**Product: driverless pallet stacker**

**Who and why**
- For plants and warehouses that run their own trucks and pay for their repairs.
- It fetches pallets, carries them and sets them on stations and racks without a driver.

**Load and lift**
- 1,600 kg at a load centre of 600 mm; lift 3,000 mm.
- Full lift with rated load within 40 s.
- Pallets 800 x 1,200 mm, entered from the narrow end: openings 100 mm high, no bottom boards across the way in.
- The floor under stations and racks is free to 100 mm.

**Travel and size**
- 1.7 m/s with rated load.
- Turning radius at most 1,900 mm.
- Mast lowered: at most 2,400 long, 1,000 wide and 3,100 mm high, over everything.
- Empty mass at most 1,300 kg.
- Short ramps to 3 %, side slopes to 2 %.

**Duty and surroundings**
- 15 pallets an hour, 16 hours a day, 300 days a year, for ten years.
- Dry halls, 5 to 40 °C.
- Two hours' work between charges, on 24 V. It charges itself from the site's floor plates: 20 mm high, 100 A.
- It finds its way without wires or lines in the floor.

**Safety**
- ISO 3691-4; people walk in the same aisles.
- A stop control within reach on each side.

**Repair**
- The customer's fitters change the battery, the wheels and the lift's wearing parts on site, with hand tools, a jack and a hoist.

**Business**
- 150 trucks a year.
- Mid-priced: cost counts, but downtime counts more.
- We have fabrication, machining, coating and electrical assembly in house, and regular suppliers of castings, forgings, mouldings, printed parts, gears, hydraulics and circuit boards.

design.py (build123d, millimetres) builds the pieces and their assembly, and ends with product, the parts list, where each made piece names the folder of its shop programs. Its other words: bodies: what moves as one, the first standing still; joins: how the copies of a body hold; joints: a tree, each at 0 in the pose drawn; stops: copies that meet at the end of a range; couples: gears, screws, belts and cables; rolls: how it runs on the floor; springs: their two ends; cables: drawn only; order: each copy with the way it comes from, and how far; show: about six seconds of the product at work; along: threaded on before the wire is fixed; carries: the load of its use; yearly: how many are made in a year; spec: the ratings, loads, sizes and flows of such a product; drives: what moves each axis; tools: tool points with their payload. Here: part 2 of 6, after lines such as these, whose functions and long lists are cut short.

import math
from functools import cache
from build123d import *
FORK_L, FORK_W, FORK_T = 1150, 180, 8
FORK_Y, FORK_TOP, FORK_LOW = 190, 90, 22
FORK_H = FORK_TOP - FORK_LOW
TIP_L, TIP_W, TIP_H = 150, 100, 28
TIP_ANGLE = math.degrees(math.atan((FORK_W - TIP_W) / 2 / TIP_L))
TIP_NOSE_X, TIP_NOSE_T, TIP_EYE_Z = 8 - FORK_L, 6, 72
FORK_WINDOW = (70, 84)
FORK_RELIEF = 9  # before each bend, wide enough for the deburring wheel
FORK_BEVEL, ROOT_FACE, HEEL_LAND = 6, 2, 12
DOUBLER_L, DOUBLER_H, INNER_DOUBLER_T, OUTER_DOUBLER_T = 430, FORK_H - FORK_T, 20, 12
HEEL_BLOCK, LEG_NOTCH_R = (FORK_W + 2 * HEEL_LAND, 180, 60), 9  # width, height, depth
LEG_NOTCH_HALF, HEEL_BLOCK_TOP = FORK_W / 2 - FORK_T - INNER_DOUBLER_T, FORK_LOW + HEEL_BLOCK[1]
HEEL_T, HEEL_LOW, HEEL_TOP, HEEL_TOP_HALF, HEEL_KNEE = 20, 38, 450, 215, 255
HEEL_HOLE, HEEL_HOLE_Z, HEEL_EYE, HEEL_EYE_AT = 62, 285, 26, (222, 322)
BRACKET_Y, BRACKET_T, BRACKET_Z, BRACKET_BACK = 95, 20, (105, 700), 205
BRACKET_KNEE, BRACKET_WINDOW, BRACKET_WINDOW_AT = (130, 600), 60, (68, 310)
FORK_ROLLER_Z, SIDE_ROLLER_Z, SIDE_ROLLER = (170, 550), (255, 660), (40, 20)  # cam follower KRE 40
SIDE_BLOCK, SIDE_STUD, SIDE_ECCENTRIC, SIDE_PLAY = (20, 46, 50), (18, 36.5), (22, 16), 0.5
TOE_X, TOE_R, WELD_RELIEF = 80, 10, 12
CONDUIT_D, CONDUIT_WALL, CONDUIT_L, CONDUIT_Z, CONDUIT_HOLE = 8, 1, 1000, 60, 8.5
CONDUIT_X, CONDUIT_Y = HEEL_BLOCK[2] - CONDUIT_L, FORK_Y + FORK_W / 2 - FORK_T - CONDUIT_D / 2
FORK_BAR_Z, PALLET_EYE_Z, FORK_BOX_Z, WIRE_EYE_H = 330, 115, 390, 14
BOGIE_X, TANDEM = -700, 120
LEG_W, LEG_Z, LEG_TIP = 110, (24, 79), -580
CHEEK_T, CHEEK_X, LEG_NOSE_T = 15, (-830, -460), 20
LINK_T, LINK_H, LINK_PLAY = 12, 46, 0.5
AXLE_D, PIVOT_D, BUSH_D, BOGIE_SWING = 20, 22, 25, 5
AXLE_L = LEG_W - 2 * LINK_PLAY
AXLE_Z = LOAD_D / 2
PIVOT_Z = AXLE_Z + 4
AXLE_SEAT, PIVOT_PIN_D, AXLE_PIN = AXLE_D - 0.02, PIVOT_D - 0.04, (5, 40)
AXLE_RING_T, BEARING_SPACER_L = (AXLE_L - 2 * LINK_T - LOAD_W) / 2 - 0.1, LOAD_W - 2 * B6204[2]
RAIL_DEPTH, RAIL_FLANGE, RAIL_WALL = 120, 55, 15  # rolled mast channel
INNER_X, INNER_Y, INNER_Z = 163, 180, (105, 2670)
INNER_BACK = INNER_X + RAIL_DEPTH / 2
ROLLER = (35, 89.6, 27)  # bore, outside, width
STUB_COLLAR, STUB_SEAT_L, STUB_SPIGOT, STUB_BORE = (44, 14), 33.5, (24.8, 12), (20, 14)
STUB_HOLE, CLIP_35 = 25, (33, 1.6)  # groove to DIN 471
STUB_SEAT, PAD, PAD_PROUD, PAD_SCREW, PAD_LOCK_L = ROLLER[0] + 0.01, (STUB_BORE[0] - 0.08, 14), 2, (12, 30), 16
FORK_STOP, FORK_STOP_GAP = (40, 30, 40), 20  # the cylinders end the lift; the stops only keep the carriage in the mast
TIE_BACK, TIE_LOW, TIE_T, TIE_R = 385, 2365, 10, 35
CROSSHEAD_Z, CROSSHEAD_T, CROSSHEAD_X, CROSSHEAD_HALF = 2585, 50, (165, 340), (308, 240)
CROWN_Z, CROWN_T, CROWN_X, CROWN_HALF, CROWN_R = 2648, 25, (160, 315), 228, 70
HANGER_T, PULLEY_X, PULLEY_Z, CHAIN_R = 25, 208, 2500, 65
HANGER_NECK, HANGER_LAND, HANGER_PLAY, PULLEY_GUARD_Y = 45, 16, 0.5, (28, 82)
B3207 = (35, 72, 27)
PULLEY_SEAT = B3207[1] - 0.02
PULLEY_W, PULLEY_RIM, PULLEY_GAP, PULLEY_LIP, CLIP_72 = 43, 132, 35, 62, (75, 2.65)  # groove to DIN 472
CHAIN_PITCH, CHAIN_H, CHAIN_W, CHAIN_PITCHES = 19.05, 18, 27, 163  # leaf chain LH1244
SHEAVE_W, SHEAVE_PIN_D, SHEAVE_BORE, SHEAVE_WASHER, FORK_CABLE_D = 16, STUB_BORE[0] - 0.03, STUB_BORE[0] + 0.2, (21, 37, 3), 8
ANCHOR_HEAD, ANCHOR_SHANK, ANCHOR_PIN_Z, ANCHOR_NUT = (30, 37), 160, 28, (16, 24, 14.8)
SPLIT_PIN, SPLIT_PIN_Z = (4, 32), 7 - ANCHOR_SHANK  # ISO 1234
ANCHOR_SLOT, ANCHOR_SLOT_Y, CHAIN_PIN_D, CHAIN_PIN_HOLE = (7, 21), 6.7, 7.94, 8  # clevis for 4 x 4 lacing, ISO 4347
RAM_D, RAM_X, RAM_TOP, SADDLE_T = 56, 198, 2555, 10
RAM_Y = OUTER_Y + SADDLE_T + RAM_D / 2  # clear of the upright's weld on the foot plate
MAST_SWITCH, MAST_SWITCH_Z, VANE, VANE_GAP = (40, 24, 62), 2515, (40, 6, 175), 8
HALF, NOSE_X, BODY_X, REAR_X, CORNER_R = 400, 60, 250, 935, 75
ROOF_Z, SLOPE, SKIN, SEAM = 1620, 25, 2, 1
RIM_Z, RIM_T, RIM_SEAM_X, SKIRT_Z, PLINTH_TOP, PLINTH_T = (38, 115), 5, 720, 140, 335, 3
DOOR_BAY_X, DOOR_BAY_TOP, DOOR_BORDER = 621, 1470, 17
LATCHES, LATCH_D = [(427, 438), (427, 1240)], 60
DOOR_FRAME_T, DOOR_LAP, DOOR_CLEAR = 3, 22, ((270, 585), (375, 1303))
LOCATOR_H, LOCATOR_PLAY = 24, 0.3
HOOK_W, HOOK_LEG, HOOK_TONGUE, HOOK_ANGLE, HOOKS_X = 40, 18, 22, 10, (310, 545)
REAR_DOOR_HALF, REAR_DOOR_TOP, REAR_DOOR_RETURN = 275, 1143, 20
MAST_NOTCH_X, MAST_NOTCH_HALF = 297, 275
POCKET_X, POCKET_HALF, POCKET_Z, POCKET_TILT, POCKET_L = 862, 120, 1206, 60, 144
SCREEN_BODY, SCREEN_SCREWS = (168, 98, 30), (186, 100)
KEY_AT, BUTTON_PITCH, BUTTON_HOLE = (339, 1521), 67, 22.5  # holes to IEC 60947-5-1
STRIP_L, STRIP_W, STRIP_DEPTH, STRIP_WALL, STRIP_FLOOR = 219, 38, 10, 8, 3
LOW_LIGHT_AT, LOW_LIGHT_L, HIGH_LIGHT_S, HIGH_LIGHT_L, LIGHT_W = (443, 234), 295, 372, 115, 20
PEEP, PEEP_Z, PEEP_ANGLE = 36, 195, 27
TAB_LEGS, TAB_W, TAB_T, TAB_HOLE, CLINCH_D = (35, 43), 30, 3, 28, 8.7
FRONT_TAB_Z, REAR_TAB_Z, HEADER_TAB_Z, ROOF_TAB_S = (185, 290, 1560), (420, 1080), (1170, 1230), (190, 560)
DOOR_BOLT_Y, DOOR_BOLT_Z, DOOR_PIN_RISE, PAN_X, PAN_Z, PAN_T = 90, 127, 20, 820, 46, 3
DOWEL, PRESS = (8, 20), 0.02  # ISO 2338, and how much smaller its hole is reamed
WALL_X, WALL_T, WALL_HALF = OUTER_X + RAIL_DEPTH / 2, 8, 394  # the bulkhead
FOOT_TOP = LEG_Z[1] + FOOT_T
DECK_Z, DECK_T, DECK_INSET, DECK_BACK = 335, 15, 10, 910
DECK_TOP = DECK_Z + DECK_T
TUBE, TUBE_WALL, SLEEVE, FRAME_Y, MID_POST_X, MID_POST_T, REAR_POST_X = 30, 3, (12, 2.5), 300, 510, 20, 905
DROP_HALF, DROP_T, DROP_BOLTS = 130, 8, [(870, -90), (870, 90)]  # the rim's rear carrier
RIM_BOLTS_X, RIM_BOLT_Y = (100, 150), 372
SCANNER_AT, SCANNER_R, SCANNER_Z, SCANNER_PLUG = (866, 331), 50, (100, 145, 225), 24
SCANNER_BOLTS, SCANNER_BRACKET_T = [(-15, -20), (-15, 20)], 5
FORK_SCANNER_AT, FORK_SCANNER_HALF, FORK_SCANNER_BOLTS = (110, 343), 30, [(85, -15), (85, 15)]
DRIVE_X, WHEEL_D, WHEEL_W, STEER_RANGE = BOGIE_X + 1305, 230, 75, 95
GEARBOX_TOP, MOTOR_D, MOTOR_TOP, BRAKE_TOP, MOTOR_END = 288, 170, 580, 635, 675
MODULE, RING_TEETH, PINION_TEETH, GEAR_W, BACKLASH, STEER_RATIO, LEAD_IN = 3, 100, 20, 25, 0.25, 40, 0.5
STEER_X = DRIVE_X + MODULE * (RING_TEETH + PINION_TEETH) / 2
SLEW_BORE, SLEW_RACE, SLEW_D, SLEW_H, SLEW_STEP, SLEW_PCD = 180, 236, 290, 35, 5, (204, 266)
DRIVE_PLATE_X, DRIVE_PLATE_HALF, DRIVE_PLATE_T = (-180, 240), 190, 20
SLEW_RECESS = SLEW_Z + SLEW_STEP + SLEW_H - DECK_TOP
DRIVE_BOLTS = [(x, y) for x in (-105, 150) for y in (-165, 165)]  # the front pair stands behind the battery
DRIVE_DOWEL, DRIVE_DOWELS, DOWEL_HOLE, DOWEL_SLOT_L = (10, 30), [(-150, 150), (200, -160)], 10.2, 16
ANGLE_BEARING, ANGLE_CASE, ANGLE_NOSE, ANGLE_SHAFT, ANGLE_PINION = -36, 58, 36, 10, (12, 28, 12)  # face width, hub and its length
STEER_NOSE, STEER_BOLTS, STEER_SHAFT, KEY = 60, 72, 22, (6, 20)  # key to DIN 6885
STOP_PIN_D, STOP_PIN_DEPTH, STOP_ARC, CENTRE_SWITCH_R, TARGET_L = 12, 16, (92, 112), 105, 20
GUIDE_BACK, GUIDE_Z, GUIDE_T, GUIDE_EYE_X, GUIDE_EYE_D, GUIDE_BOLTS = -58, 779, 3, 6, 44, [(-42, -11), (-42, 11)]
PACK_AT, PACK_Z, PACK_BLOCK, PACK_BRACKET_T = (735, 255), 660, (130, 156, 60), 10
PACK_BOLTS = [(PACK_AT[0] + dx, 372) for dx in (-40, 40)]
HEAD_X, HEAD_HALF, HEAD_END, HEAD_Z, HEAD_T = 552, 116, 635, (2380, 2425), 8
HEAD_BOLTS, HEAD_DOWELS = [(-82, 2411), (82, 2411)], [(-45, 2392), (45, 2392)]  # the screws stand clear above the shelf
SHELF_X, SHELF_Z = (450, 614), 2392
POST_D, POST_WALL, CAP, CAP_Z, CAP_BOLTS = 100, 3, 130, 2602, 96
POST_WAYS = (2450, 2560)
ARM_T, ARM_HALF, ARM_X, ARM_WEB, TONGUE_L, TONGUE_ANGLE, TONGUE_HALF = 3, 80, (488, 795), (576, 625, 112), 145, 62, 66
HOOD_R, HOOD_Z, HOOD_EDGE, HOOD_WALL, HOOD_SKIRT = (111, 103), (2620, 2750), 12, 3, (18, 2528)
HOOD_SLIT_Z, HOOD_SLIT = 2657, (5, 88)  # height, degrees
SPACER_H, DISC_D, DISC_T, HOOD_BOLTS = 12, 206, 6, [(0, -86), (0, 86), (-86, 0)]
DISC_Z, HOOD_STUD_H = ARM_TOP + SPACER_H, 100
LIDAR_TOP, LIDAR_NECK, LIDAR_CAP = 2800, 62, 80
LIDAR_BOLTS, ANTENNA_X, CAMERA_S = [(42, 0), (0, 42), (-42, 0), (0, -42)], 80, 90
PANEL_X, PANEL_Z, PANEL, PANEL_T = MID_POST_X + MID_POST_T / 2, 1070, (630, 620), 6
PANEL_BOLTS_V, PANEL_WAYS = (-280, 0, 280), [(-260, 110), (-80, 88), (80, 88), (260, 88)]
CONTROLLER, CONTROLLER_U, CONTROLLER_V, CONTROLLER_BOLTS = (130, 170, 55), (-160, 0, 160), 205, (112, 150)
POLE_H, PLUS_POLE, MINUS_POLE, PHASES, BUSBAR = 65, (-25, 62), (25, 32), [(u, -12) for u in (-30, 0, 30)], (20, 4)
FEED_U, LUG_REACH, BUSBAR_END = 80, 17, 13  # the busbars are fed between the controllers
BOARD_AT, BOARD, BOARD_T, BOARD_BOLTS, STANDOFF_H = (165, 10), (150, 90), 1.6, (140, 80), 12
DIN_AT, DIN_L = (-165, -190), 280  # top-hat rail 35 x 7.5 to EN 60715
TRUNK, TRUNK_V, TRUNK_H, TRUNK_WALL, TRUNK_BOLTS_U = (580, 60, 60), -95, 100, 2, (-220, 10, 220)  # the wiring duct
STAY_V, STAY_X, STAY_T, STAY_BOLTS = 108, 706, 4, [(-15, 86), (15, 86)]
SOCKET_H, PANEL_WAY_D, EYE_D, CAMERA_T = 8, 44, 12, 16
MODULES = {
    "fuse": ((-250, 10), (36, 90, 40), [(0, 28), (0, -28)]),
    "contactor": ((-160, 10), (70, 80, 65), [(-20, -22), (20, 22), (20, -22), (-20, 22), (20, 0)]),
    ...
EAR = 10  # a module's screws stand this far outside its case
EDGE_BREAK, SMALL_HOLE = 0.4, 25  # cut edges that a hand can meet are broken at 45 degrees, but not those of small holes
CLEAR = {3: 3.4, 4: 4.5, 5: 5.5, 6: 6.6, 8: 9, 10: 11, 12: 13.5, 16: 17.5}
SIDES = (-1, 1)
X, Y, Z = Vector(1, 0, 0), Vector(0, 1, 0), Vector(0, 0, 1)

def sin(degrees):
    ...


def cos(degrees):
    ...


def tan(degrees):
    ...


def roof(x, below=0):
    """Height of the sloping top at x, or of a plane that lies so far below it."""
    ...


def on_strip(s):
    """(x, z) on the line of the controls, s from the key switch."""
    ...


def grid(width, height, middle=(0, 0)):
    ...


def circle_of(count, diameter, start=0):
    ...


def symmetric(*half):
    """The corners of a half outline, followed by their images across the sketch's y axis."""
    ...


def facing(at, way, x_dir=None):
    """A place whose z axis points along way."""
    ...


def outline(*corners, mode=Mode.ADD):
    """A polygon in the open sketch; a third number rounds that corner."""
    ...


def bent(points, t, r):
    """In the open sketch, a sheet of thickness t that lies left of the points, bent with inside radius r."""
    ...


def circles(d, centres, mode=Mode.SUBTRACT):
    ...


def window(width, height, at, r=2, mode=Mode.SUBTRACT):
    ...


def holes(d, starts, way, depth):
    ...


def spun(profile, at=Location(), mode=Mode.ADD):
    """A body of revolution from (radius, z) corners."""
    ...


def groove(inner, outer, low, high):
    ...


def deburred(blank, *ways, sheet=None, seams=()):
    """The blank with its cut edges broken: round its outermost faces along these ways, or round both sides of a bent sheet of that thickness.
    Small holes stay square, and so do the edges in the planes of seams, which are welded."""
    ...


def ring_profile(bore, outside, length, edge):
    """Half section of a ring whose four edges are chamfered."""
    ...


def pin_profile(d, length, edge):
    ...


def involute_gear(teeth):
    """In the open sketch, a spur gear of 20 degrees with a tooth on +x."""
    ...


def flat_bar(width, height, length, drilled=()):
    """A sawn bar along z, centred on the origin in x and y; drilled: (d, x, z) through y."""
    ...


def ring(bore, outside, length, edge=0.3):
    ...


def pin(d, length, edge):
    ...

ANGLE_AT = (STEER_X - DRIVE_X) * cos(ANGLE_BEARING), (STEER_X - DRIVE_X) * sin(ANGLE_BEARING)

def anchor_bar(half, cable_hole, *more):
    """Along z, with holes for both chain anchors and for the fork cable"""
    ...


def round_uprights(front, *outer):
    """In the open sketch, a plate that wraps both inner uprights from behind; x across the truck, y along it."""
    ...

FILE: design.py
def crosshead_blank():
    """Both plungers push on its ends."""
    front, back = CROSSHEAD_X
    with BuildPart() as head:
        with BuildSketch():
            round_uprights(front, (CROSSHEAD_HALF[0], front, 20), (CROSSHEAD_HALF[0], front + 60, 30), (CROSSHEAD_HALF[1], back, 25))
            circles(CLEAR[16], [(side * RAM_Y, RAM_X) for side in SIDES])
        extrude(amount=CROSSHEAD_T)
    return head.part


def make_crosshead():
    return deburred(crosshead_blank(), Z, -Z)


def crown_plate_blank():
    with BuildPart() as crown:
        with BuildSketch():
            round_uprights(CROWN_X[0], (CROWN_HALF, CROWN_X[0], 15), (CROWN_HALF, CROWN_X[1], CROWN_R))
        extrude(amount=CROWN_T)
    return crown.part


def make_crown_plate():
    return deburred(crown_plate_blank(), Z, -Z)


def make_pulley_hanger():
    """A hook: its tongue lies on the crosshead, so that the chains' pull doesn't hang on welds alone, and its neck laps the crosshead and the crown plate.
    Fillets of a = 10, and of a = 8 on the tongue, run along both of its sides and round its ends. Origin on the pulleys' axis"""
    under, over, tongue, top = (z - PULLEY_Z for z in (CROSSHEAD_Z - HANGER_PLAY, CROSSHEAD_Z + CROSSHEAD_T, CROWN_Z - HANGER_PLAY, CROWN_Z + CROWN_T))
    front, back, tip = (x - PULLEY_X for x in (INNER_BACK, CROSSHEAD_X[1] - HANGER_LAND, CROWN_X[1] - HANGER_LAND))
    with BuildPart() as hanger:
        with BuildSketch():
            outline((-38, -38, 30), (35, -38, 30), (back, under - 25), (back, under), (front, under), (front, over), (tip, over), (tip, tongue), (front, tongue),
                    (front, top), (front - HANGER_NECK, top - 30, 20), (-38, 28, 30))
            circles(STUB_HOLE, [(0, 0)])
        extrude(amount=HANGER_T)
    return hanger.part


def make_pulley_guard():
    """Keeps a chain on its pulley"""
    with BuildPart() as guard:
        with BuildSketch(Plane.XZ):
            bent([(-70, 0), (0, 0), (0, 45)], 3, 3)
        extrude(amount=(PULLEY_GUARD_Y[1] - PULLEY_GUARD_Y[0]) / 2, both=True)
    return guard.part


def make_fork_stop():
    return flat_bar(*FORK_STOP)


def make_switch_vane():
    """Hangs from the crosshead, and stays before the mast switch until the forks have risen 300"""
    return flat_bar(*VANE)


STUB_TOP = STUB_COLLAR[1] + STUB_SEAT_L
STUB_GROOVE_Z = STUB_COLLAR[1] + ROLLER[2]


def stub_profile():
    spigot, collar, seat, step = STUB_SPIGOT[0] / 2, STUB_COLLAR[0] / 2, STUB_SEAT / 2, STUB_COLLAR[1]
    return [(spigot - 1, -STUB_SPIGOT[1]), (spigot, 1 - STUB_SPIGOT[1]), (spigot, 0), (collar, 0), (collar, step - 0.5), (collar - 0.5, step),
            (seat, step), (seat, STUB_TOP - 1), (seat - 1, STUB_TOP)]


def make_roller_stub():
    """Carries a mast roller or a chain pulley's bearing, seat 35 k6; its bore guides a thrust pad, and its thread sets it"""
    bore, floor = STUB_BORE[0] / 2, STUB_TOP - STUB_BORE[1]
    with BuildPart() as stub:
        spun([(PAD_SCREW[0] / 2, -STUB_SPIGOT[1]), *stub_profile(), (bore + 0.5, STUB_TOP), (bore, STUB_TOP - 0.5), (bore, floor), (PAD_SCREW[0] / 2, floor)])
        groove(CLIP_35[0], ROLLER[0] + 2, STUB_GROOVE_Z, STUB_GROOVE_Z + CLIP_35[1])
    return stub.part


def make_thrust_pad():
    """Takes the inner mast's side load on the outer web. A set screw behind it, reached from inside the upright,
    sets the play from 2 in to 4 out, and takes up wear; a second one locks it"""
    return pin(*PAD, 1)


PULLEY_SHOULDER = (PULLEY_W - B3207[2]) / 2
PULLEY_TREAD = 2 * CHAIN_R - CHAIN_H


def make_chain_pulley():
    """The bearing's seat is 72 M7, between a lip and a circlip"""
    seat, rim, flange = PULLEY_SEAT / 2, PULLEY_RIM / 2, (PULLEY_W - PULLEY_GAP) / 2
    with BuildPart() as pulley:
        spun([(PULLEY_LIP / 2, 0), (rim - 1, 0), (rim, 1), (rim, PULLEY_W - 1), (rim - 1, PULLEY_W), (seat + 1, PULLEY_W), (seat, PULLEY_W - 1),
              (seat, PULLEY_SHOULDER), (PULLEY_LIP / 2, PULLEY_SHOULDER)])
        groove(PULLEY_TREAD, PULLEY_RIM, flange, PULLEY_W - flange)
        mouth = pulley.edges().filter_by(GeomType.CIRCLE).group_by(SortBy.RADIUS)[-1].sort_by(Axis.Z)[1:-1]
        chamfer(mouth, EDGE_BREAK)
        groove(PULLEY_LIP, CLIP_72[0], PULLEY_W - PULLEY_SHOULDER, PULLEY_W - PULLEY_SHOULDER + CLIP_72[1])
    return pulley.part


SHEAVE_ROOT, SHEAVE_RIM, SHEAVE_GAP = 2 * CHAIN_R - FORK_CABLE_D, 2 * CHAIN_R + 18, FORK_CABLE_D + 2


def make_cable_sheave():
    """Takes the fork cable over the mast; its rims run too near the pulley guard for the cable to jump off"""
    with BuildPart() as sheave:
        spun(ring_profile(SHEAVE_BORE, SHEAVE_RIM, SHEAVE_W, 0.5))
        groove(SHEAVE_ROOT, SHEAVE_RIM, (SHEAVE_W - SHEAVE_GAP) / 2, (SHEAVE_W + SHEAVE_GAP) / 2)
    return sheave.part


def sheave_pin_profile():
    shank, under, low = SHEAVE_PIN_D / 2, SHEAVE_WASHER[2] + SHEAVE_W + 1, -STUB_BORE[1]
    return [(shank - 1, low), (shank, low + 1), (shank, under), (shank + 4, under), (shank + 4, under + 3.5), (shank + 3.5, under + 4)]


def make_sheave_pin():
    with BuildPart() as part:
        profile = sheave_pin_profile()
        spun([(0, profile[0][1]), *profile, (0, profile[-1][1])])
    return part.part


ANCHOR_RELIEF = (13, 6)


def anchor_profile():
    head, height = ANCHOR_HEAD[0] / 2, ANCHOR_HEAD[1]
    return [(6.5, -ANCHOR_SHANK), (8, 1.5 - ANCHOR_SHANK), (8, 0), (head - 1, 0), (head, 1), (head, height - 1), (head - 1, height)]


def make_chain_anchor():
    """An M16 stud with a clevis of three fingers. Its nuts set the chain's length; a lock nut and a split pin keep the loaded one on"""
    with BuildPart() as anchor:
        spun([(0, -ANCHOR_SHANK), *anchor_profile(), (0, ANCHOR_HEAD[1])])
        groove(ANCHOR_RELIEF[0], 16, -ANCHOR_RELIEF[1], 0)
        with BuildSketch(Plane.XY.offset(ANCHOR_HEAD[1])):
            with Locations(*((0, side * ANCHOR_SLOT_Y) for side in SIDES)):
                Rectangle(2 * ANCHOR_HEAD[0], ANCHOR_SLOT[0])
        extrude(amount=-ANCHOR_SLOT[1], mode=Mode.SUBTRACT)
        holes(CHAIN_PIN_HOLE, [(0, -20, ANCHOR_PIN_Z)], Y, 40)
        holes(SPLIT_PIN[0], [(-20, 0, SPLIT_PIN_Z)], X, 40)
    return anchor.part


# ---------------------------------------------------------------- carriage
def heel_plate_blank():
    """Stands between and on the heel blocks, flush with their faces. Its lower edge keeps clear of the charger's floor plates."""
    gap, half = (FORK_Y + side * HEEL_BLOCK[0] / 2 for side in SIDES)
    with BuildPart() as heel:
        with BuildSketch():
            outline(*symmetric((gap, HEEL_LOW), (gap, HEEL_BLOCK_TOP), (half, HEEL_BLOCK_TOP), (half, HEEL_KNEE, 30), (HEEL_TOP_HALF, HEEL_TOP, 12)))
            circles(HEEL_HOLE, [(0, HEEL_HOLE_Z)])
            circles(HEEL_EYE, [(side * HEEL_EYE_AT[0], HEEL_EYE_AT[1]) for side in SIDES])
            circles(12, [(0, PALLET_EYE_Z)])  # M12 x 1
            circles(6, [(side * 55, FORK_BOX_Z) for side in SIDES])
        extrude(amount=HEEL_T)
    return heel.part


def make_heel_plate():
    return deburred(heel_plate_blank(), Z, -Z)


def heel_block_blank():
    """A solid bridge over the leg, which backs the whole of the fork's root and takes its moment to the roller bracket.
    It stands out beside the fork, as a land for its welds. Origin in the middle of its lower edge"""
    width, height, depth = HEEL_BLOCK
    with BuildPart() as heel:
        with BuildSketch():
            outline(*symmetric((LEG_NOTCH_HALF, DOUBLER_H, LEG_NOTCH_R), (LEG_NOTCH_HALF, 0), (width / 2, 0), (width / 2, height)))
            circles(CONDUIT_HOLE, [(CONDUIT_Y - FORK_Y, CONDUIT_Z - FORK_LOW)])
        extrude(amount=depth)
    return heel.part


def make_heel_block():
    return deburred(heel_block_blank(), Z, -Z, Y, -Y)


def fork_channel():
    """Origin at the heel, on top. A channel of cold-forming plate that covers the leg, with windows over the load rollers."""
    half, root, neck = FORK_W / 2, TIP_L - FORK_L, FORK_W / 2 - 2.5 * FORK_T
    with BuildPart() as fork:
        with BuildSketch(Plane.YZ):
            bent([(half, -FORK_H), (half, 0), (-half, 0), (-half, -FORK_H)], FORK_T, FORK_T)
        extrude(amount=root)
        with BuildSketch():
            wide = half - FORK_RELIEF * tan(TIP_ANGLE)
            outline((root, -neck), (root, neck), (root - FORK_RELIEF, neck), (root - FORK_RELIEF, wide), (-FORK_L, TIP_W / 2, 6),
                    (-FORK_L, -TIP_W / 2, 6), (root - FORK_RELIEF, -wide), (root - FORK_RELIEF, -neck))
        extrude(amount=-FORK_T)
        with BuildSketch():
            for side in SIDES:
                window(*FORK_WINDOW, (BOGIE_X + side * TANDEM / 2, 0), 6, Mode.ADD)
        extrude(amount=-FORK_T, mode=Mode.SUBTRACT)
    return fork.part


def make_fork():
    """The top plate is bevelled at the heel, for a butt weld through its whole thickness"""
    with BuildPart() as fork:
        add(deburred(fork_channel(), sheet=FORK_T, seams=[Plane.YZ]))
        with BuildSketch(Plane.XZ):
            outline((0, -FORK_BEVEL), (0, 0), (-FORK_BEVEL, 0))
        extrude(amount=FORK_W / 2, both=True, mode=Mode.SUBTRACT)
    return fork.part


def doubler(t):
    """In the open part, a bar that stands under the fork's top plate; its root, on x = 0, is bevelled for a butt weld right through."""
    with BuildSketch(Plane.XZ) as side_view:
        outline((0, 0), (0, ROOT_FACE), (ROOT_FACE - t, t), (-DOUBLER_L, t), (-DOUBLER_L, 0))
    extrude(side_view.sketch, amount=DOUBLER_H / 2, both=True)


def make_inner_doubler():
    """Lies on the inner flank. One long bevel clears the fork's bend, the other takes the weld to the flank's edge"""
    with BuildPart() as bar:
        doubler(INNER_DOUBLER_T)
        with BuildSketch(Plane.YZ):
            with Locations(*((side * DOUBLER_H / 2, 0) for side in SIDES)):
                RegularPolygon(FORK_T, 4)
        extrude(amount=-DOUBLER_L, mode=Mode.SUBTRACT)
    return bar.part


def make_outer_doubler():
    """Stands off the outer flank, so that the conduit runs between them"""
    with BuildPart() as bar:
        doubler(OUTER_DOUBLER_T)
    return bar.part


def make_fork_conduit():
    """Shields the photocell's lead from the fork's tip, past the leg, and through the heel block"""
    with BuildPart() as tube:
        with BuildSketch():
            Circle(CONDUIT_D / 2)
            Circle(CONDUIT_D / 2 - CONDUIT_WALL, mode=Mode.SUBTRACT)
        extrude(amount=CONDUIT_L)
    return tube.part


def make_tip_cheek():
    length = (TIP_L - 6) / cos(TIP_ANGLE)
    with BuildPart() as cheek:
        with BuildSketch():
            outline((0, 0), (0, FORK_T - FORK_H), (length, FORK_T - TIP_H, 4), (length, 0))
        extrude(amount=FORK_T / 2, both=True)
    return cheek.part


def make_tip_nose():
    """Holds the fork tip's photocell, M12 x 1"""
    with BuildPart() as nose:
        with BuildSketch():
            Rectangle(TIP_W - 2 * FORK_T - 4, TIP_H - FORK_T)
            circles(12, [(0, 0)])
        extrude(amount=TIP_NOSE_T)
    return nose.part


def roller_bracket_blank():
    """It is welded to the heel plate, and over the top and down the back of the heel block, behind the fork's inner flank."""
    (low, high), depth = BRACKET_Z, HEEL_BLOCK[2]
    with BuildPart() as bracket:
        with BuildSketch():
            outline((depth, FORK_LOW), (TOE_X, FORK_LOW, 8), (TOE_X, low, TOE_R), (BRACKET_BACK, low, 8), (BRACKET_BACK, high, 8), (BRACKET_KNEE[0], high, 8), (*BRACKET_KNEE, 20),
                    (HEEL_T, HEEL_TOP - 12), (HEEL_T, HEEL_BLOCK_TOP + WELD_RELIEF), (HEEL_T + WELD_RELIEF, HEEL_BLOCK_TOP), (depth, HEEL_BLOCK_TOP))
            circles(STUB_HOLE, [(INNER_X, z) for z in FORK_ROLLER_Z])
            circles(BRACKET_WINDOW, [BRACKET_WINDOW_AT])
        extrude(amount=BRACKET_T)
    return bracket.part


def make_roller_bracket():
    return deburred(roller_bracket_blank(), Z, -Z)


def make_fork_anchor_bar():
    return anchor_bar(BRACKET_Y, 16, (6, 0, BRACKET_Y))  # M16 x 1.5 for the cable's gland, M6 for the height encoder's wire


SIDE_ROLLER_Y = INNER_Y - RAIL_WALL - SIDE_PLAY - SIDE_ROLLER[0] / 2


def make_side_roller_block():
    """Along z from the bracket. Turning the roller's eccentric in its hole sets the play by 1 either way"""
    return flat_bar(SIDE_BLOCK[2], SIDE_BLOCK[0], SIDE_BLOCK[1], [(SIDE_ECCENTRIC[0], 0, SIDE_ROLLER_Y - BRACKET_Y - BRACKET_T)])


# ---------------------------------------------------------------- load wheels
def make_bogie_link():
    """Origin on the pivot; the axles slide into its ends, and a spring pin holds each."""
    axles = [(side * TANDEM / 2, AXLE_Z - PIVOT_Z) for side in SIDES]
    with BuildPart() as link:
        with BuildSketch():
            with Locations((0, -2)):
                SlotCenterToCenter(TANDEM, LINK_H)
            circles(AXLE_D, axles)
            circles(BUSH_D, [(0, 0)])
        extrude(amount=LINK_T)
        holes(AXLE_PIN[0], [(x, -LINK_H, LINK_T / 2) for x, _ in axles], Y, 2 * LINK_H)
    return link.part


def make_load_axle():
    """Ground to 20 g6, so that it slides through the bearings."""
    with BuildPart() as axle:
        spun(pin_profile(AXLE_SEAT, AXLE_L, 1))
        holes(AXLE_PIN[0], [(0, -AXLE_D, z) for z in (LINK_T / 2, AXLE_L - LINK_T / 2)], Y, 2 * AXLE_D)
    return axle.part


PIVOT_L = LEG_W + 2 * CHEEK_T


def make_pivot_pin():
    return pin(PIVOT_PIN_D, PIVOT_L, 1)


AXLE_RING = (20.2, 27)


def make_axle_ring():
    """Stands between the link and the bearing's inner ring."""
    return ring(*AXLE_RING, AXLE_RING_T)


def make_bearing_spacer():
    """Stands between both inner rings, so that no end thrust crosses the balls."""
    return ring(*AXLE_RING, BEARING_SPACER_L)


# ---------------------------------------------------------------- drive and steering
STOP_ANGLE = STEER_RANGE + math.degrees(math.asin(STOP_PIN_D / SLEW_PCD[0]))
RING_BOLTS, SLEW_BOLTS = circle_of(8, SLEW_PCD[0], 22.5), circle_of(8, SLEW_PCD[1], 22.5)
ANGLE_BOLTS = [(ANGLE_AT[0] + side * (ANGLE_CASE / 2 + EAR), ANGLE_AT[1]) for side in SIDES]


def steering_opening():
    """Corners of the drive plate's opening, where the arc for the stop pin ends: inner, then outer."""
    return [(r * cos(STOP_ANGLE), r * sin(STOP_ANGLE)) for r in STOP_ARC]


DOWEL_BEARING = math.degrees(math.atan2(DRIVE_DOWELS[1][1] - DRIVE_DOWELS[0][1], DRIVE_DOWELS[1][0] - DRIVE_DOWELS[0][0]))


def drive_plate_blank():
    """Origin on the steering axis, at its underside. A recess centres the slewing ring; bores centre the steering gearbox and the angle encoder."""
    steer = STEER_X - DRIVE_X
    (inner_x, inner_y), (outer_x, outer_y) = steering_opening()
    with BuildPart() as plate:
        with BuildSketch():
            window(DRIVE_PLATE_X[1] - DRIVE_PLATE_X[0], 2 * DRIVE_PLATE_HALF, (sum(DRIVE_PLATE_X) / 2, 0), 20, Mode.ADD)
            circles(STEER_NOSE, [(steer, 0)])
            circles(CLEAR[12], DRIVE_BOLTS)
            circles(DOWEL_HOLE, DRIVE_DOWELS[:1])
            circles(ANGLE_NOSE, [ANGLE_AT])
            circles(6, ANGLE_BOLTS)
            circles(CLEAR[10], SLEW_BOLTS)
            circles(8, grid(STEER_BOLTS, STEER_BOLTS, (steer, 0)))
            circles(12, [(-CENTRE_SWITCH_R, 0)])  # M12 x 1
            with BuildLine():
                ThreePointArc((outer_x, -outer_y), (STOP_ARC[1], 0), (outer_x, outer_y))
                Line((outer_x, outer_y), (inner_x, inner_y))
                ThreePointArc((inner_x, inner_y), (-STOP_ARC[0], 0), (inner_x, -inner_y))
                Line((inner_x, -inner_y), (outer_x, -outer_y))
            make_face(mode=Mode.SUBTRACT)
        extrude(amount=DRIVE_PLATE_T)
        holes(SLEW_D + 0.1, [(0, 0, 0)], Z, SLEW_RECESS)
    return plate.part


def make_drive_plate():
    """One dowel locates it. The other only clocks it, in a slot that points at the first, so that their distance may stray."""
    with BuildPart() as plate:
        add(drive_plate_blank())
        with BuildSketch():
            slot(DOWEL_SLOT_L, DOWEL_HOLE, DRIVE_DOWELS[1], DOWEL_BEARING)
        extrude(amount=DRIVE_PLATE_T, mode=Mode.SUBTRACT)
    return plate.part


def gear_lead_ins(bore):
    """In the open part, a chamfer at each mouth of a gear's bore."""
    for mouth in (facing((0, 0, 0), Z), facing((0, 0, GEAR_W), -Z)):
        spun([(0, 0), (bore / 2 + LEAD_IN, 0), (bore / 2 - LEAD_IN, 2 * LEAD_IN), (0, 2 * LEAD_IN)], mouth, Mode.SUBTRACT)


def make_ring_gear():
    """Clamped between the gearbox and the slewing ring; one spigot on the gearbox centres both."""
    with BuildPart() as gear:
        with BuildSketch():
            involute_gear(RING_TEETH)
            circles(SLEW_BORE, [(0, 0)])
            circles(CLEAR[10], RING_BOLTS)
        extrude(amount=GEAR_W)
        gear_lead_ins(SLEW_BORE)
    return gear.part


KEYWAY_TO = STEER_SHAFT / 2 + 2.8


def make_steering_pinion():
    with BuildPart() as pinion:
        with BuildSketch():
            involute_gear(PINION_TEETH)
            circles(STEER_SHAFT, [(0, 0)])
            with Locations((KEYWAY_TO / 2, 0)):
                Rectangle(KEYWAY_TO, KEY[0], mode=Mode.SUBTRACT)
        extrude(amount=GEAR_W)
        gear_lead_ins(STEER_SHAFT)
    return pinion.part


def make_cable_guide():
    """Stands on the brake and holds the drive's cables on the steering axis, so that their terminals don't take the twist."""
    height, front = GUIDE_Z + GUIDE_T - BRAKE_TOP, GUIDE_EYE_X + GUIDE_EYE_D / 2 + 10
    with BuildPart() as guide:
        with BuildSketch(Plane.XZ):
            bent([(front, height), (GUIDE_BACK, height), (GUIDE_BACK, 0), (-32, 0)], GUIDE_T, GUIDE_T)
        extrude(amount=GUIDE_EYE_D / 2 + 10, both=True)
        holes(GUIDE_EYE_D, [(GUIDE_EYE_X, 0, height)], -Z, GUIDE_T)
        holes(10, [(x, y, height) for x, y in GUIDE_BOLTS], -Z, GUIDE_T)  # for a driver
        holes(CLEAR[5], [(x, y, 0) for x, y in GUIDE_BOLTS], Z, GUIDE_T)
    return guide.part


def make_cable_stay():
    """Stands on the electrical plate and grips the drive's cables, so that the twist ends short of the controller. Origin on the plate."""
    eye = STAY_X - PANEL_X - PANEL_T
    with BuildPart() as stay:
        with BuildSketch(Plane.XZ):
            bent([(eye + GUIDE_EYE_D / 2 + 10, STAY_V + STAY_T), (0, STAY_V + STAY_T), (0, STAY_BOLTS[0][1] - 12)], STAY_T, STAY_T)
        extrude(amount=GUIDE_EYE_D / 2 + 10, both=True)
        holes(GUIDE_EYE_D, [(eye, 0, STAY_V)], Z, STAY_T)
        holes(CLEAR[5], [(0, u, v) for u, v in STAY_BOLTS], X, STAY_T)
    return stay.part


def make_pack_bracket():
    """Origin on the deck, under the face that the valve block is screwed to."""
    height, edge = PACK_Z + PACK_BLOCK[2] - DECK_TOP, PACK_AT[1] + PACK_BLOCK[1] / 2
    with BuildPart() as bracket:
        with BuildSketch(Plane.YZ):
            bent([(0, height), (0, 0), (HALF - DECK_INSET - edge, 0)], PACK_BRACKET_T, 1.5 * PACK_BRACKET_T)
        extrude(amount=60, both=True)
        holes(CLEAR[10], [(x - PACK_AT[0], y - edge, 0) for x, y in PACK_BOLTS], Z, PACK_BRACKET_T)
        holes(CLEAR[10], [(side * 41, 0, height - PACK_BLOCK[2] / 2) for side in SIDES], Y, PACK_BRACKET_T)
    return bracket.part


def make_scanner_bracket():
    """Origin on the scanner's axis, under the deck."""
    t, back = SCANNER_BRACKET_T, -SCANNER_R - SCANNER_BRACKET_T
    with BuildPart() as bracket:
        with BuildSketch(Plane.XZ):
            bent([(5, 0), (back, 0), (back, PEEP_Z - 20 - DECK_Z)], t, t)
        extrude(amount=35, both=True)
        holes(5, [(x, y, 0) for x, y in SCANNER_BOLTS], -Z, t)
        holes(CLEAR[5], [(back, side * 22, PEEP_Z - DECK_Z) for side in SIDES], X, t)
    return bracket.part


def make_fork_scanner_bracket():
    """Stands on the foot plate. Origin under the scanner's axis."""
    t = SCANNER_BRACKET_T
    with BuildPart() as bracket:
        with BuildSketch(Plane.XZ):
            bent([(SCANNER_R, PEEP_Z + 15 - FOOT_TOP), (SCANNER_R, 0), (FORK_SCANNER_BOLTS[0][0] + 15, 0)], t, t)
        extrude(amount=FORK_SCANNER_HALF, both=True)
        holes(CLEAR[6], [(x, y, 0) for x, y in FORK_SCANNER_BOLTS], Z, t)
        holes(CLEAR[5], [(SCANNER_R, side * 22, PEEP_Z - FOOT_TOP) for side in SIDES], X, t)
    return bracket.part


# ---------------------------------------------------------------- covers
def door_outline(grow, r):
    """Corners of the door's bay in a side panel, moved outward by grow; its front edge is the body's."""
    def top(x):
        return DOOR_BAY_TOP - (x - BODY_X) * tan(SLOPE) + grow / cos(SLOPE)

    front, back, low = WALL_X, DOOR_BAY_X + grow, PLINTH_TOP - grow
    return [(front, low), (back, low, r), (back, top(back), r), (front, top(front))]


def slot(length, width, at, angle=0, mode=Mode.ADD):
    with Locations(at):
        SlotOverall(length, width, rotation=angle, mode=mode)


@cache
def side_shell():
    """A side with its rear corner, trimmed to the roof, with all edges square to the sheet."""
    with BuildPart() as blank:
        with BuildSketch(Plane.XY.offset(SKIRT_Z)):
            bent([(WALL_X, -HALF), (REAR_X, -HALF), (REAR_X, -REAR_DOOR_HALF)], SKIN, CORNER_R - SKIN)
        extrude(amount=ROOF_Z)
        split(bisect_by=Plane(origin=(BODY_X, 0, roof(BODY_X, SKIN)), z_dir=(sin(SLOPE), 0, cos(SLOPE))), keep=Keep.BOTTOM)
        out = Vector(sin(PEEP_ANGLE), -cos(PEEP_ANGLE), 0)
        with BuildSketch(Plane(origin=(REAR_X - CORNER_R, CORNER_R - HALF, PEEP_Z), x_dir=Z.cross(out), z_dir=out)):
            Rectangle(PEEP, PEEP)  # shows the scanner's display
        extrude(amount=CORNER_R, mode=Mode.SUBTRACT)
    corner = blank.faces().filter_by(GeomType.CYLINDER).sort_by(SortBy.AREA)[-1]
    outside = [blank.faces().sort_by(Axis.Y)[0], corner, blank.faces().sort_by(Axis.X)[-1]]
    return Solid.thicken(Shell(outside), -SKIN)


def side_panel(side):
    with BuildPart() as panel:
        add(side_shell())
        with BuildSketch(Plane.XZ.offset(HALF)):
            outline(*door_outline(0, 18))
            circles(BUTTON_HOLE, [on_strip(4 * BUTTON_PITCH)], Mode.ADD)
            slot(LOW_LIGHT_L, LIGHT_W, LOW_LIGHT_AT)
            slot(HIGH_LIGHT_L, LIGHT_W, on_strip(HIGH_LIGHT_S), -SLOPE)
            if side < 0:
                slot(STRIP_L + STRIP_W, STRIP_W, on_strip(STRIP_L / 2), -SLOPE)
        extrude(amount=-SKIN, mode=Mode.SUBTRACT)
        if side > 0:
            mirror(about=Plane.XZ, mode=Mode.REPLACE)
    return panel.part


def deburred_panel(side):
    """A finger can enter the scanner's window, so its edges are broken on both sides."""
    with BuildPart() as panel:
        add(deburred(side_panel(side), side * Y, X, -X, -Z))
        corner = panel.faces().filter_by(GeomType.CYLINDER).sort_by(SortBy.AREA)[-2:]
        chamfer([edge for face in corner for edge in face.inner_wires().edges()], EDGE_BREAK)
    return panel.part


def make_side_panel_near():
    return deburred_panel(-1)


def make_side_panel_far():
    return deburred_panel(1)


def make_door_frame():
    """Spot-welded behind the side panel; it shows as the door's dark border."""
    xs, zs = DOOR_CLEAR
    with BuildPart() as frame:
        with BuildSketch():
            outline(*door_outline(DOOR_LAP, 25))
            window(xs[1] - xs[0], zs[1] - zs[0], (sum(xs) / 2, sum(zs) / 2), 10)
        extrude(amount=DOOR_FRAME_T)
    return frame.part


def side_door_blank():
    with BuildPart() as door:
        with BuildSketch():
            outline(*door_outline(-DOOR_BORDER, 5))
            circles(BUTTON_HOLE, LATCHES)
        extrude(amount=SKIN)
    return door.part


def make_side_door():
    return deburred(side_door_blank(), Z, -Z)


def make_door_locator():
    """One above and one below, behind the door: they stand in the frame's opening and carry the door"""
    with BuildPart() as locator:
        with BuildSketch():
            RectangleRounded(DOOR_CLEAR[0][1] - DOOR_CLEAR[0][0] - 2 * LOCATOR_PLAY, LOCATOR_H, 10)
        extrude(amount=DOOR_FRAME_T)
    return locator.part


def make_door_hook():
    """Reaches down behind the frame, so that the unlatched door stays until it is lifted. Origin at the top of the lower locator's back"""
    with BuildPart() as hook:
        with BuildSketch(Plane.XZ):
            bent([(0, 0), (0, -HOOK_LEG), (HOOK_TONGUE * sin(HOOK_ANGLE), -HOOK_LEG - HOOK_TONGUE * cos(HOOK_ANGLE))], SKIN, SKIN)
        extrude(amount=HOOK_W / 2, both=True)
    return hook.part


def make_control_tray():
    """The recess behind the side panel's slot. Origin on the key switch, at the rim."""
    with BuildPart() as tray:
        with BuildSketch():
            slot(STRIP_L + STRIP_W + 2 * STRIP_WALL, STRIP_W + 2 * STRIP_WALL, (STRIP_L / 2, 0))
            circles(BUTTON_HOLE, [(k * BUTTON_PITCH, 0) for k in range(4)])
        extrude(amount=-STRIP_DEPTH - STRIP_FLOOR)
        with BuildSketch():
            slot(STRIP_L + STRIP_W, STRIP_W, (STRIP_L / 2, 0))
        extrude(amount=-STRIP_DEPTH, mode=Mode.SUBTRACT)
    return tray.part

def make_panel_tab():
    """Its x leg is welded inside a cover; its y leg takes a clinch nut for a hidden screw"""
    with BuildPart() as tab:
        with BuildSketch():
            bent([(0, TAB_LEGS[1]), (0, 0), (TAB_LEGS[0], 0)], TAB_T, TAB_T)
        extrude(amount=TAB_W / 2, both=True)
        holes(CLINCH_D, [(0, TAB_HOLE, 0)], X, TAB_T)
    return tab.part


def make_plinth_plate():
    """Carries the side on past the mast; its bend makes the seam with the side panel. Origin at its outer corner on the bulkhead, half way up."""
    middle = (SKIRT_Z + PLINTH_TOP) / 2
    with BuildPart() as plate:
        with BuildSketch():
            bent([(NOSE_X - WALL_X, 0), (0, 0), (0, 50)], PLINTH_T, PLINTH_T)
        extrude(amount=PLINTH_TOP - middle, both=True)
        holes(CLEAR[6], [(0, SKIN + TAB_HOLE, z - middle) for z in FRONT_TAB_Z[:2]], -X, PLINTH_T)
    return plate.part


def rim_blank():
    with BuildPart() as rim:
        with BuildSketch():
            bent([(RIM_SEAM_X, -HALF), (REAR_X, -HALF), (REAR_X, HALF), (RIM_SEAM_X, HALF)], RIM_T, CORNER_R - RIM_T)
        extrude(amount=RIM_Z[1] - RIM_Z[0])
    return rim.part


def make_rim():
    return deburred(rim_blank(), Z, -Z, seams=[Plane.YZ.offset(RIM_SEAM_X)])


def rim_side_blank():
    """Butts on the rim's rear bow and is welded from inside, so the seam shows."""
    return flat_bar(RIM_T, RIM_Z[1] - RIM_Z[0], RIM_SEAM_X - NOSE_X)


def make_rim_side():
    return deburred(rim_side_blank(), Y, -Y, seams=[Plane.XY.offset(RIM_SEAM_X - NOSE_X)])


def rim_pan_blank():
    """Shields the scanners from below."""
    half, back, r = HALF - RIM_T, REAR_X - RIM_T, CORNER_R - RIM_T
    with BuildPart() as pan:
        with BuildSketch():
            outline((PAN_X, -half), (back, -half, r), (back, half, r), (PAN_X, half))
            circles(CLEAR[8], DROP_BOLTS)
        extrude(amount=PAN_T)
    return pan.part


def make_rim_pan():
    return deburred(rim_pan_blank(), -X)


def make_rim_lug():
    """Origin between its holes"""
    span = RIM_BOLTS_X[1] - RIM_BOLTS_X[0]
    with BuildPart() as lug:
        with BuildSketch():
            Rectangle(span + 36, 2 * (HALF - RIM_T - RIM_BOLT_Y))
            circles(CLEAR[8], [(side * span / 2, 0) for side in SIDES])
        extrude(amount=RIM_T)
    return lug.part


def roof_blank():
    """x runs down the slope from the front edge; seen from above, its corners follow the side panels'."""
    run = 1 / cos(SLOPE)
    length, corner = (REAR_X - BODY_X) * run, CORNER_R * run
    with BuildPart() as top:
        with BuildSketch():
            with BuildLine():
                Polyline((length - corner, HALF), (0, HALF), (0, -HALF), (length - corner, -HALF))
                Line((length, CORNER_R - HALF), (length, HALF - CORNER_R))
                EllipticalCenterArc((length - corner, HALF - CORNER_R), corner, CORNER_R, start_angle=0, arc_size=90)
                EllipticalCenterArc((length - corner, CORNER_R - HALF), corner, CORNER_R, start_angle=270, arc_size=90)
            make_face()
            window(2 * (MAST_NOTCH_X - BODY_X) * run, 2 * MAST_NOTCH_HALF, (0, 0), 4)
            window(2 * (REAR_X - POCKET_X) * run, 2 * POCKET_HALF, (length, 0))
        extrude(amount=-SKIN)
    return top.part


def make_roof():
    return deburred(roof_blank(), Z, -X)


def rear_header_blank():
    half, low, top = REAR_DOOR_HALF - SEAM, REAR_DOOR_TOP + SEAM, roof(REAR_X, SKIN)
    with BuildPart() as header:
        with BuildSketch():
            outline(*symmetric((half, low), (half, top), (POCKET_HALF, top), (POCKET_HALF, POCKET_Z, 2)))
        extrude(amount=SKIN)
    return header.part


def make_rear_header():
    return deburred(rear_header_blank(), Z)


def make_pocket_back():
    """Carries the display; origin at the display's middle."""
    with BuildPart() as back:
        with BuildSketch():
            Rectangle(2 * POCKET_HALF, POCKET_L)
            window(SCREEN_BODY[0] + 2, SCREEN_BODY[1] + 2, (0, 0))
            circles(CLEAR[3], grid(*SCREEN_SCREWS))
        extrude(amount=-SKIN)
    return back.part


def make_pocket_cheek():
    back, front = REAR_X - SKIN, POCKET_X - 10
    with BuildPart() as cheek:
        with BuildSketch():
            outline((back, POCKET_Z - 10), (back, roof(back, SKIN + 0.3)), (front, roof(front, SKIN + 0.3)), (front, roof(front, 8)), (back - 5, POCKET_Z - 10))
        extrude(amount=SKIN)
    return cheek.part


def rear_door_blank():
    half = REAR_DOOR_HALF - SEAM
    with BuildPart() as door:
        with BuildSketch():
            bent([(-REAR_DOOR_RETURN, -half), (0, -half), (0, half), (-REAR_DOOR_RETURN, half)], SKIN, SKIN)
        extrude(amount=REAR_DOOR_TOP - SEAM - SKIRT_Z)
    return door.part


def make_rear_door():
    return deburred(rear_door_blank(), Z, -Z, -X)


def make_door_lip():
    """Hooks behind the header"""
    with BuildPart() as lip:
        with BuildSketch():
            RectangleRounded(400, 44, 4)
        extrude(amount=TAB_T)
    return lip.part


def make_door_foot():
    """Hangs the rear door on a pin in the rim's carrier, which holds it when its screw is out;
    a driver reaches that screw through the scanners' slot. Origin on the screw"""
    reach, step = REAR_X - SKIN - DECK_BACK, DOOR_PIN_RISE + 24
    with BuildPart() as foot:
        with BuildSketch(Plane.XZ):
            bent([(TAB_T, -9), (TAB_T, step), (reach, step), (reach, step + 36)], TAB_T, TAB_T)
        extrude(amount=TAB_W / 2, both=True)
        holes(CLEAR[6], [(0, 0, 0)], X, TAB_T)
        holes(DOWEL[0] + 0.6, [(0, 0, DOOR_PIN_RISE)], X, TAB_T)
    return foot.part


# ---------------------------------------------------------------- sensor head
def make_head_flange():
    with BuildPart() as flange:
        with BuildSketch():
            window(2 * HEAD_HALF, HEAD_Z[1] - HEAD_Z[0], (0, sum(HEAD_Z) / 2), 2, Mode.ADD)
            circles(CLEAR[10], HEAD_BOLTS)
            circles(DOWEL[0] + 0.2, HEAD_DOWELS)
        extrude(amount=HEAD_T)
    return flange.part


def make_head_rail():
    return flat_bar(HEAD_T, HEAD_Z[1] - HEAD_Z[0], HEAD_END - TIE_BACK - HEAD_T)


def make_head_shelf():
    with BuildPart() as shelf:
        with BuildSketch():
            window(SHELF_X[1] - SHELF_X[0], 2 * (HEAD_HALF - HEAD_T), (sum(SHELF_X) / 2 - HEAD_X, 0), 2, Mode.ADD)
            circles(12, [(0, 0)])  # drains the post
            circles(10, grid(CAP_BOLTS, CAP_BOLTS))  # a driver reaches the disc's screws through these
        extrude(amount=HEAD_T)
    return shelf.part


POST_Z = SHELF_Z + HEAD_T


def make_head_post():
    with BuildPart() as post:
        with BuildSketch():
            Circle(POST_D / 2)
            Circle(POST_D / 2 - POST_WALL, mode=Mode.SUBTRACT)
        extrude(amount=CAP_Z - POST_Z)
        for way, z in zip((-X, X), POST_WAYS):
            holes(25, [(0, 0, z - POST_Z)], way, POST_D)
    return post.part


def make_head_cap():
    with BuildPart() as cap:
        with BuildSketch():
            RectangleRounded(CAP, CAP, 15)
            circles(40, [(0, 0)])
            circles(CLEAR[6], grid(CAP_BOLTS, CAP_BOLTS))
        extrude(amount=HEAD_T)
    return cap.part


TONGUE = Plane(origin=(ARM_X[1] - HEAD_X, 0, 0), x_dir=(cos(TONGUE_ANGLE), 0, -sin(TONGUE_ANGLE)), z_dir=(sin(TONGUE_ANGLE), 0, cos(TONGUE_ANGLE)))


def sensor_arm_blank():
    """Origin on the post's axis, on top. Two webs stiffen it, and its tongue aims the camera at the path."""
    front, knee = (x - HEAD_X for x in ARM_X)
    web_front, web_low, web_end = ARM_WEB[0] - HEAD_X, ARM_WEB[1] - HEAD_X, knee - 10
    flat = ARM_HALF - 2.5 * ARM_T
    with BuildPart() as arm:
        with BuildSketch(Plane.YZ.offset(web_front)):
            bent([(ARM_HALF, -ARM_WEB[2]), (ARM_HALF, 0), (-ARM_HALF, 0), (-ARM_HALF, -ARM_WEB[2])], ARM_T, ARM_T)
        extrude(amount=web_end - web_front)
        with BuildSketch(Plane.XZ):
            outline((web_front, 22 - ARM_WEB[2]), (web_low, -ARM_WEB[2]), (web_end, -18), (web_end, -ARM_WEB[2] - 1), (web_front, -ARM_WEB[2] - 1))
        extrude(amount=ARM_HALF, both=True, mode=Mode.SUBTRACT)
        with BuildSketch(Plane.XZ):
            bent([(knee + TONGUE_L * cos(TONGUE_ANGLE), -TONGUE_L * sin(TONGUE_ANGLE)), (knee, 0), (front, 0)], ARM_T, ARM_T)
        extrude(amount=flat, both=True)
        with BuildSketch(TONGUE):
            window(TONGUE_L, 2 * ARM_HALF, (TONGUE_L / 2 + 10, 0), 1, Mode.ADD)
            outline((10, -flat), (TONGUE_L, -TONGUE_HALF, 22), (TONGUE_L, TONGUE_HALF, 22), (10, flat), mode=Mode.SUBTRACT)
            circles(CLEAR[4], [(CAMERA_S, side * 20) for side in SIDES], Mode.ADD)
        extrude(amount=-ARM_T, mode=Mode.SUBTRACT)
        with BuildSketch():
            circles(40, [(0, 0)], Mode.ADD)
            circles(16, [(ANTENNA_X, 0)], Mode.ADD)
            circles(CLEAR[6], grid(CAP_BOLTS, CAP_BOLTS), Mode.ADD)
        extrude(amount=-ARM_T, mode=Mode.SUBTRACT)
    return arm.part


def make_sensor_arm():
    return deburred(sensor_arm_blank(), sheet=ARM_T)


SPACER = (7, 16)


def make_head_spacer():
    return ring(*SPACER, SPACER_H)


def make_lidar_disc():
    with BuildPart() as disc:
        with BuildSketch():
            Circle(DISC_D / 2)
            circles(36, [(0, 0)])
            circles(12, [(ANTENNA_X, 0)])  # M12 x 1
            circles(6, grid(CAP_BOLTS, CAP_BOLTS))
            circles(CLEAR[5], LIDAR_BOLTS)
            circles(CLEAR[4], HOOD_BOLTS)
        extrude(amount=DISC_T)
    return disc.part


HOOD_H, HOOD_DEEP = HOOD_Z[1] - HOOD_Z[0], HOOD_Z[1] - HOOD_SKIRT[1]
HOOD_BOSS_Z = DISC_Z + DISC_T + HOOD_STUD_H - HOOD_Z[1]


def hood_profile(inset):
    """The hood's outside, or what lies so far inside it, from the top down; the skirt flares by 1 degree."""
    wide, top = (r - inset for r in HOOD_R)
    return [(top, -inset, HOOD_EDGE - inset), (wide, -HOOD_H), (wide + (HOOD_DEEP - HOOD_H) * tan(1), -HOOD_DEEP)]


def hood_slit(side, reach):
    """The wedge of an air slit, as a solid."""
    with BuildPart(mode=Mode.PRIVATE) as wedge:
        with BuildSketch(Plane.XY.offset(HOOD_SLIT_Z - HOOD_Z[1])):
            outline((0, 0), *((reach * cos(a), side * reach * sin(a)) for a in (20, 20 + HOOD_SLIT[1])))
        extrude(amount=HOOD_SLIT[0] / 2, both=True)
    return wedge.part


def make_scanner_hood():
    """Origin at its top. A skirt reaches down on the mast's side; air leaves by a slit on each side."""
    eye, out, edge = LIDAR_CAP / 2 + 2, HOOD_R[0] + 5, HOOD_SKIRT[0]
    with BuildPart() as hood:
        spun([(eye, 0), *hood_profile(0), *reversed(hood_profile(HOOD_WALL)), (eye, -HOOD_WALL)])
        with BuildSketch(Plane.XZ):
            rise = (out + edge) * tan(SLOPE)
            outline((out, -HOOD_H), (edge + 2, -HOOD_H), (edge, 1 - HOOD_DEEP), (-out, 1 + rise - HOOD_DEEP), (-out, -HOOD_DEEP - 1), (out, -HOOD_DEEP - 1))
        extrude(amount=out, both=True, mode=Mode.SUBTRACT)
        hem = hood.faces().sort_by(Axis.Z)[0]
        fillet(hem.edges().filter_by(GeomType.ELLIPSE), 0.4 * HOOD_WALL)  # the slanted hem is rounded: no feather edge to print or paint
        for side in SIDES:
            add(hood_slit(side, 2 * out), mode=Mode.SUBTRACT)
        for x, y in HOOD_BOLTS:  # bosses for heat-set inserts
            spun([(2.5, HOOD_BOSS_Z), (4.7, HOOD_BOSS_Z), (5, -HOOD_WALL), (2.3, -HOOD_WALL), (2.5, HOOD_BOSS_Z + 7)], Pos(x, y, 0))
    return hood.part


# ---------------------------------------------------------------- electrics
SCREWED, ON_WALL = ("fuse", "contactor", "steering fuse", "converter", "computer", "sounder", "tilt sensor"), ("charge contactor", "charge fuse")
DIN_BOLTS = [(DIN_AT[0] + side * (DIN_L / 2 - 30), DIN_AT[1]) for side in SIDES]


def module_bolts(name):
    (u, v), (_, height, _), _ = MODULES[name]
    return [(u, v + side * (height / 2 + EAR)) for side in SIDES]


def panel_bolts():
    """The M5 screws of the controllers and of the other modules."""
    return [at for u in CONTROLLER_U for at in grid(*CONTROLLER_BOLTS, (u, CONTROLLER_V))] + [at for name in SCREWED for at in module_bolts(name)]


def make_electrical_plate():
    """Carries all controls, and spreads the controllers' heat."""
    with BuildPart() as plate:
        with BuildSketch():
            RectangleRounded(*PANEL, 10)
            circles(CLEAR[6], [(side * FRAME_Y, v) for side in SIDES for v in PANEL_BOLTS_V])
            circles(PANEL_WAY_D, PANEL_WAYS)
            circles(5, [*panel_bolts(), *DIN_BOLTS, *STAY_BOLTS, *((u, TRUNK_V) for u in TRUNK_BOLTS_U)])
            circles(3, grid(*BOARD_BOLTS, BOARD_AT))
        extrude(amount=PANEL_T)
    return plate.part


def busbar(poles, feeds):
    """Joins like poles of motor controllers, and takes its feeds on M8 screws; the places are across the plate."""
    first, last = min(poles + feeds) - BUSBAR_END, max(poles + feeds) + BUSBAR_END
    with BuildPart() as bar:
        with BuildSketch():
            window(last - first, BUSBAR[0], ((first + last) / 2, 0), 3, Mode.ADD)
            circles(CLEAR[6], [(u, 0) for u in poles])
            circles(CLEAR[8], [(u, 0) for u in feeds])
        extrude(amount=BUSBAR[1])
    return bar.part


def make_plus_busbar():
    """It leaves out the steering controller, which has a fuse of its own."""
    return busbar([u + PLUS_POLE[0] for u in CONTROLLER_U[1:]], [-FEED_U])


def make_minus_busbar():
    return busbar([u + MINUS_POLE[0] for u in CONTROLLER_U], [-FEED_U, FEED_U])


def make_io_board():
    with BuildPart() as board:
        with BuildSketch():
            Rectangle(*BOARD)
            circles(3.2, grid(*BOARD_BOLTS))
        extrude(amount=BOARD_T)
    return board.part


# ---------------------------------------------------------------- bought: standard parts
def make_cap_screw(d, length):
    """ISO 4762"""
    head, key = {3: (5.5, 2.5), 4: (7, 3), 5: (8.5, 4), 6: (10, 5), 8: (13, 6), 10: (16, 8), 12: (18, 10), 16: (24, 14)}[d]
    with BuildPart() as screw:
        spun([(0, -length), (d / 2 - 0.4, -length), (d / 2, 0.4 - length), (d / 2, 0), (head / 2, 0), (head / 2, 0.9 * d), (head / 2 - 0.1 * d, d), (0, d)])
        with BuildSketch(Plane.XY.offset(d)):
            RegularPolygon(key / 2, 6, major_radius=False)
        extrude(amount=-0.55 * d, mode=Mode.SUBTRACT)
    return screw.part


def make_countersunk_screw(d, length):
    """ISO 10642; origin on top of its head."""
    head = 1.12 * d
    with BuildPart() as screw:
        spun([(0, -length), (d / 2 - 0.4, -length), (d / 2, 0.4 - length), (d / 2, d / 2 - head), (head, 0), (0, 0)])
        with BuildSketch():
            RegularPolygon(0.3 * d, 6, major_radius=False)
        extrude(amount=-0.45 * d, mode=Mode.SUBTRACT)
    return screw.part
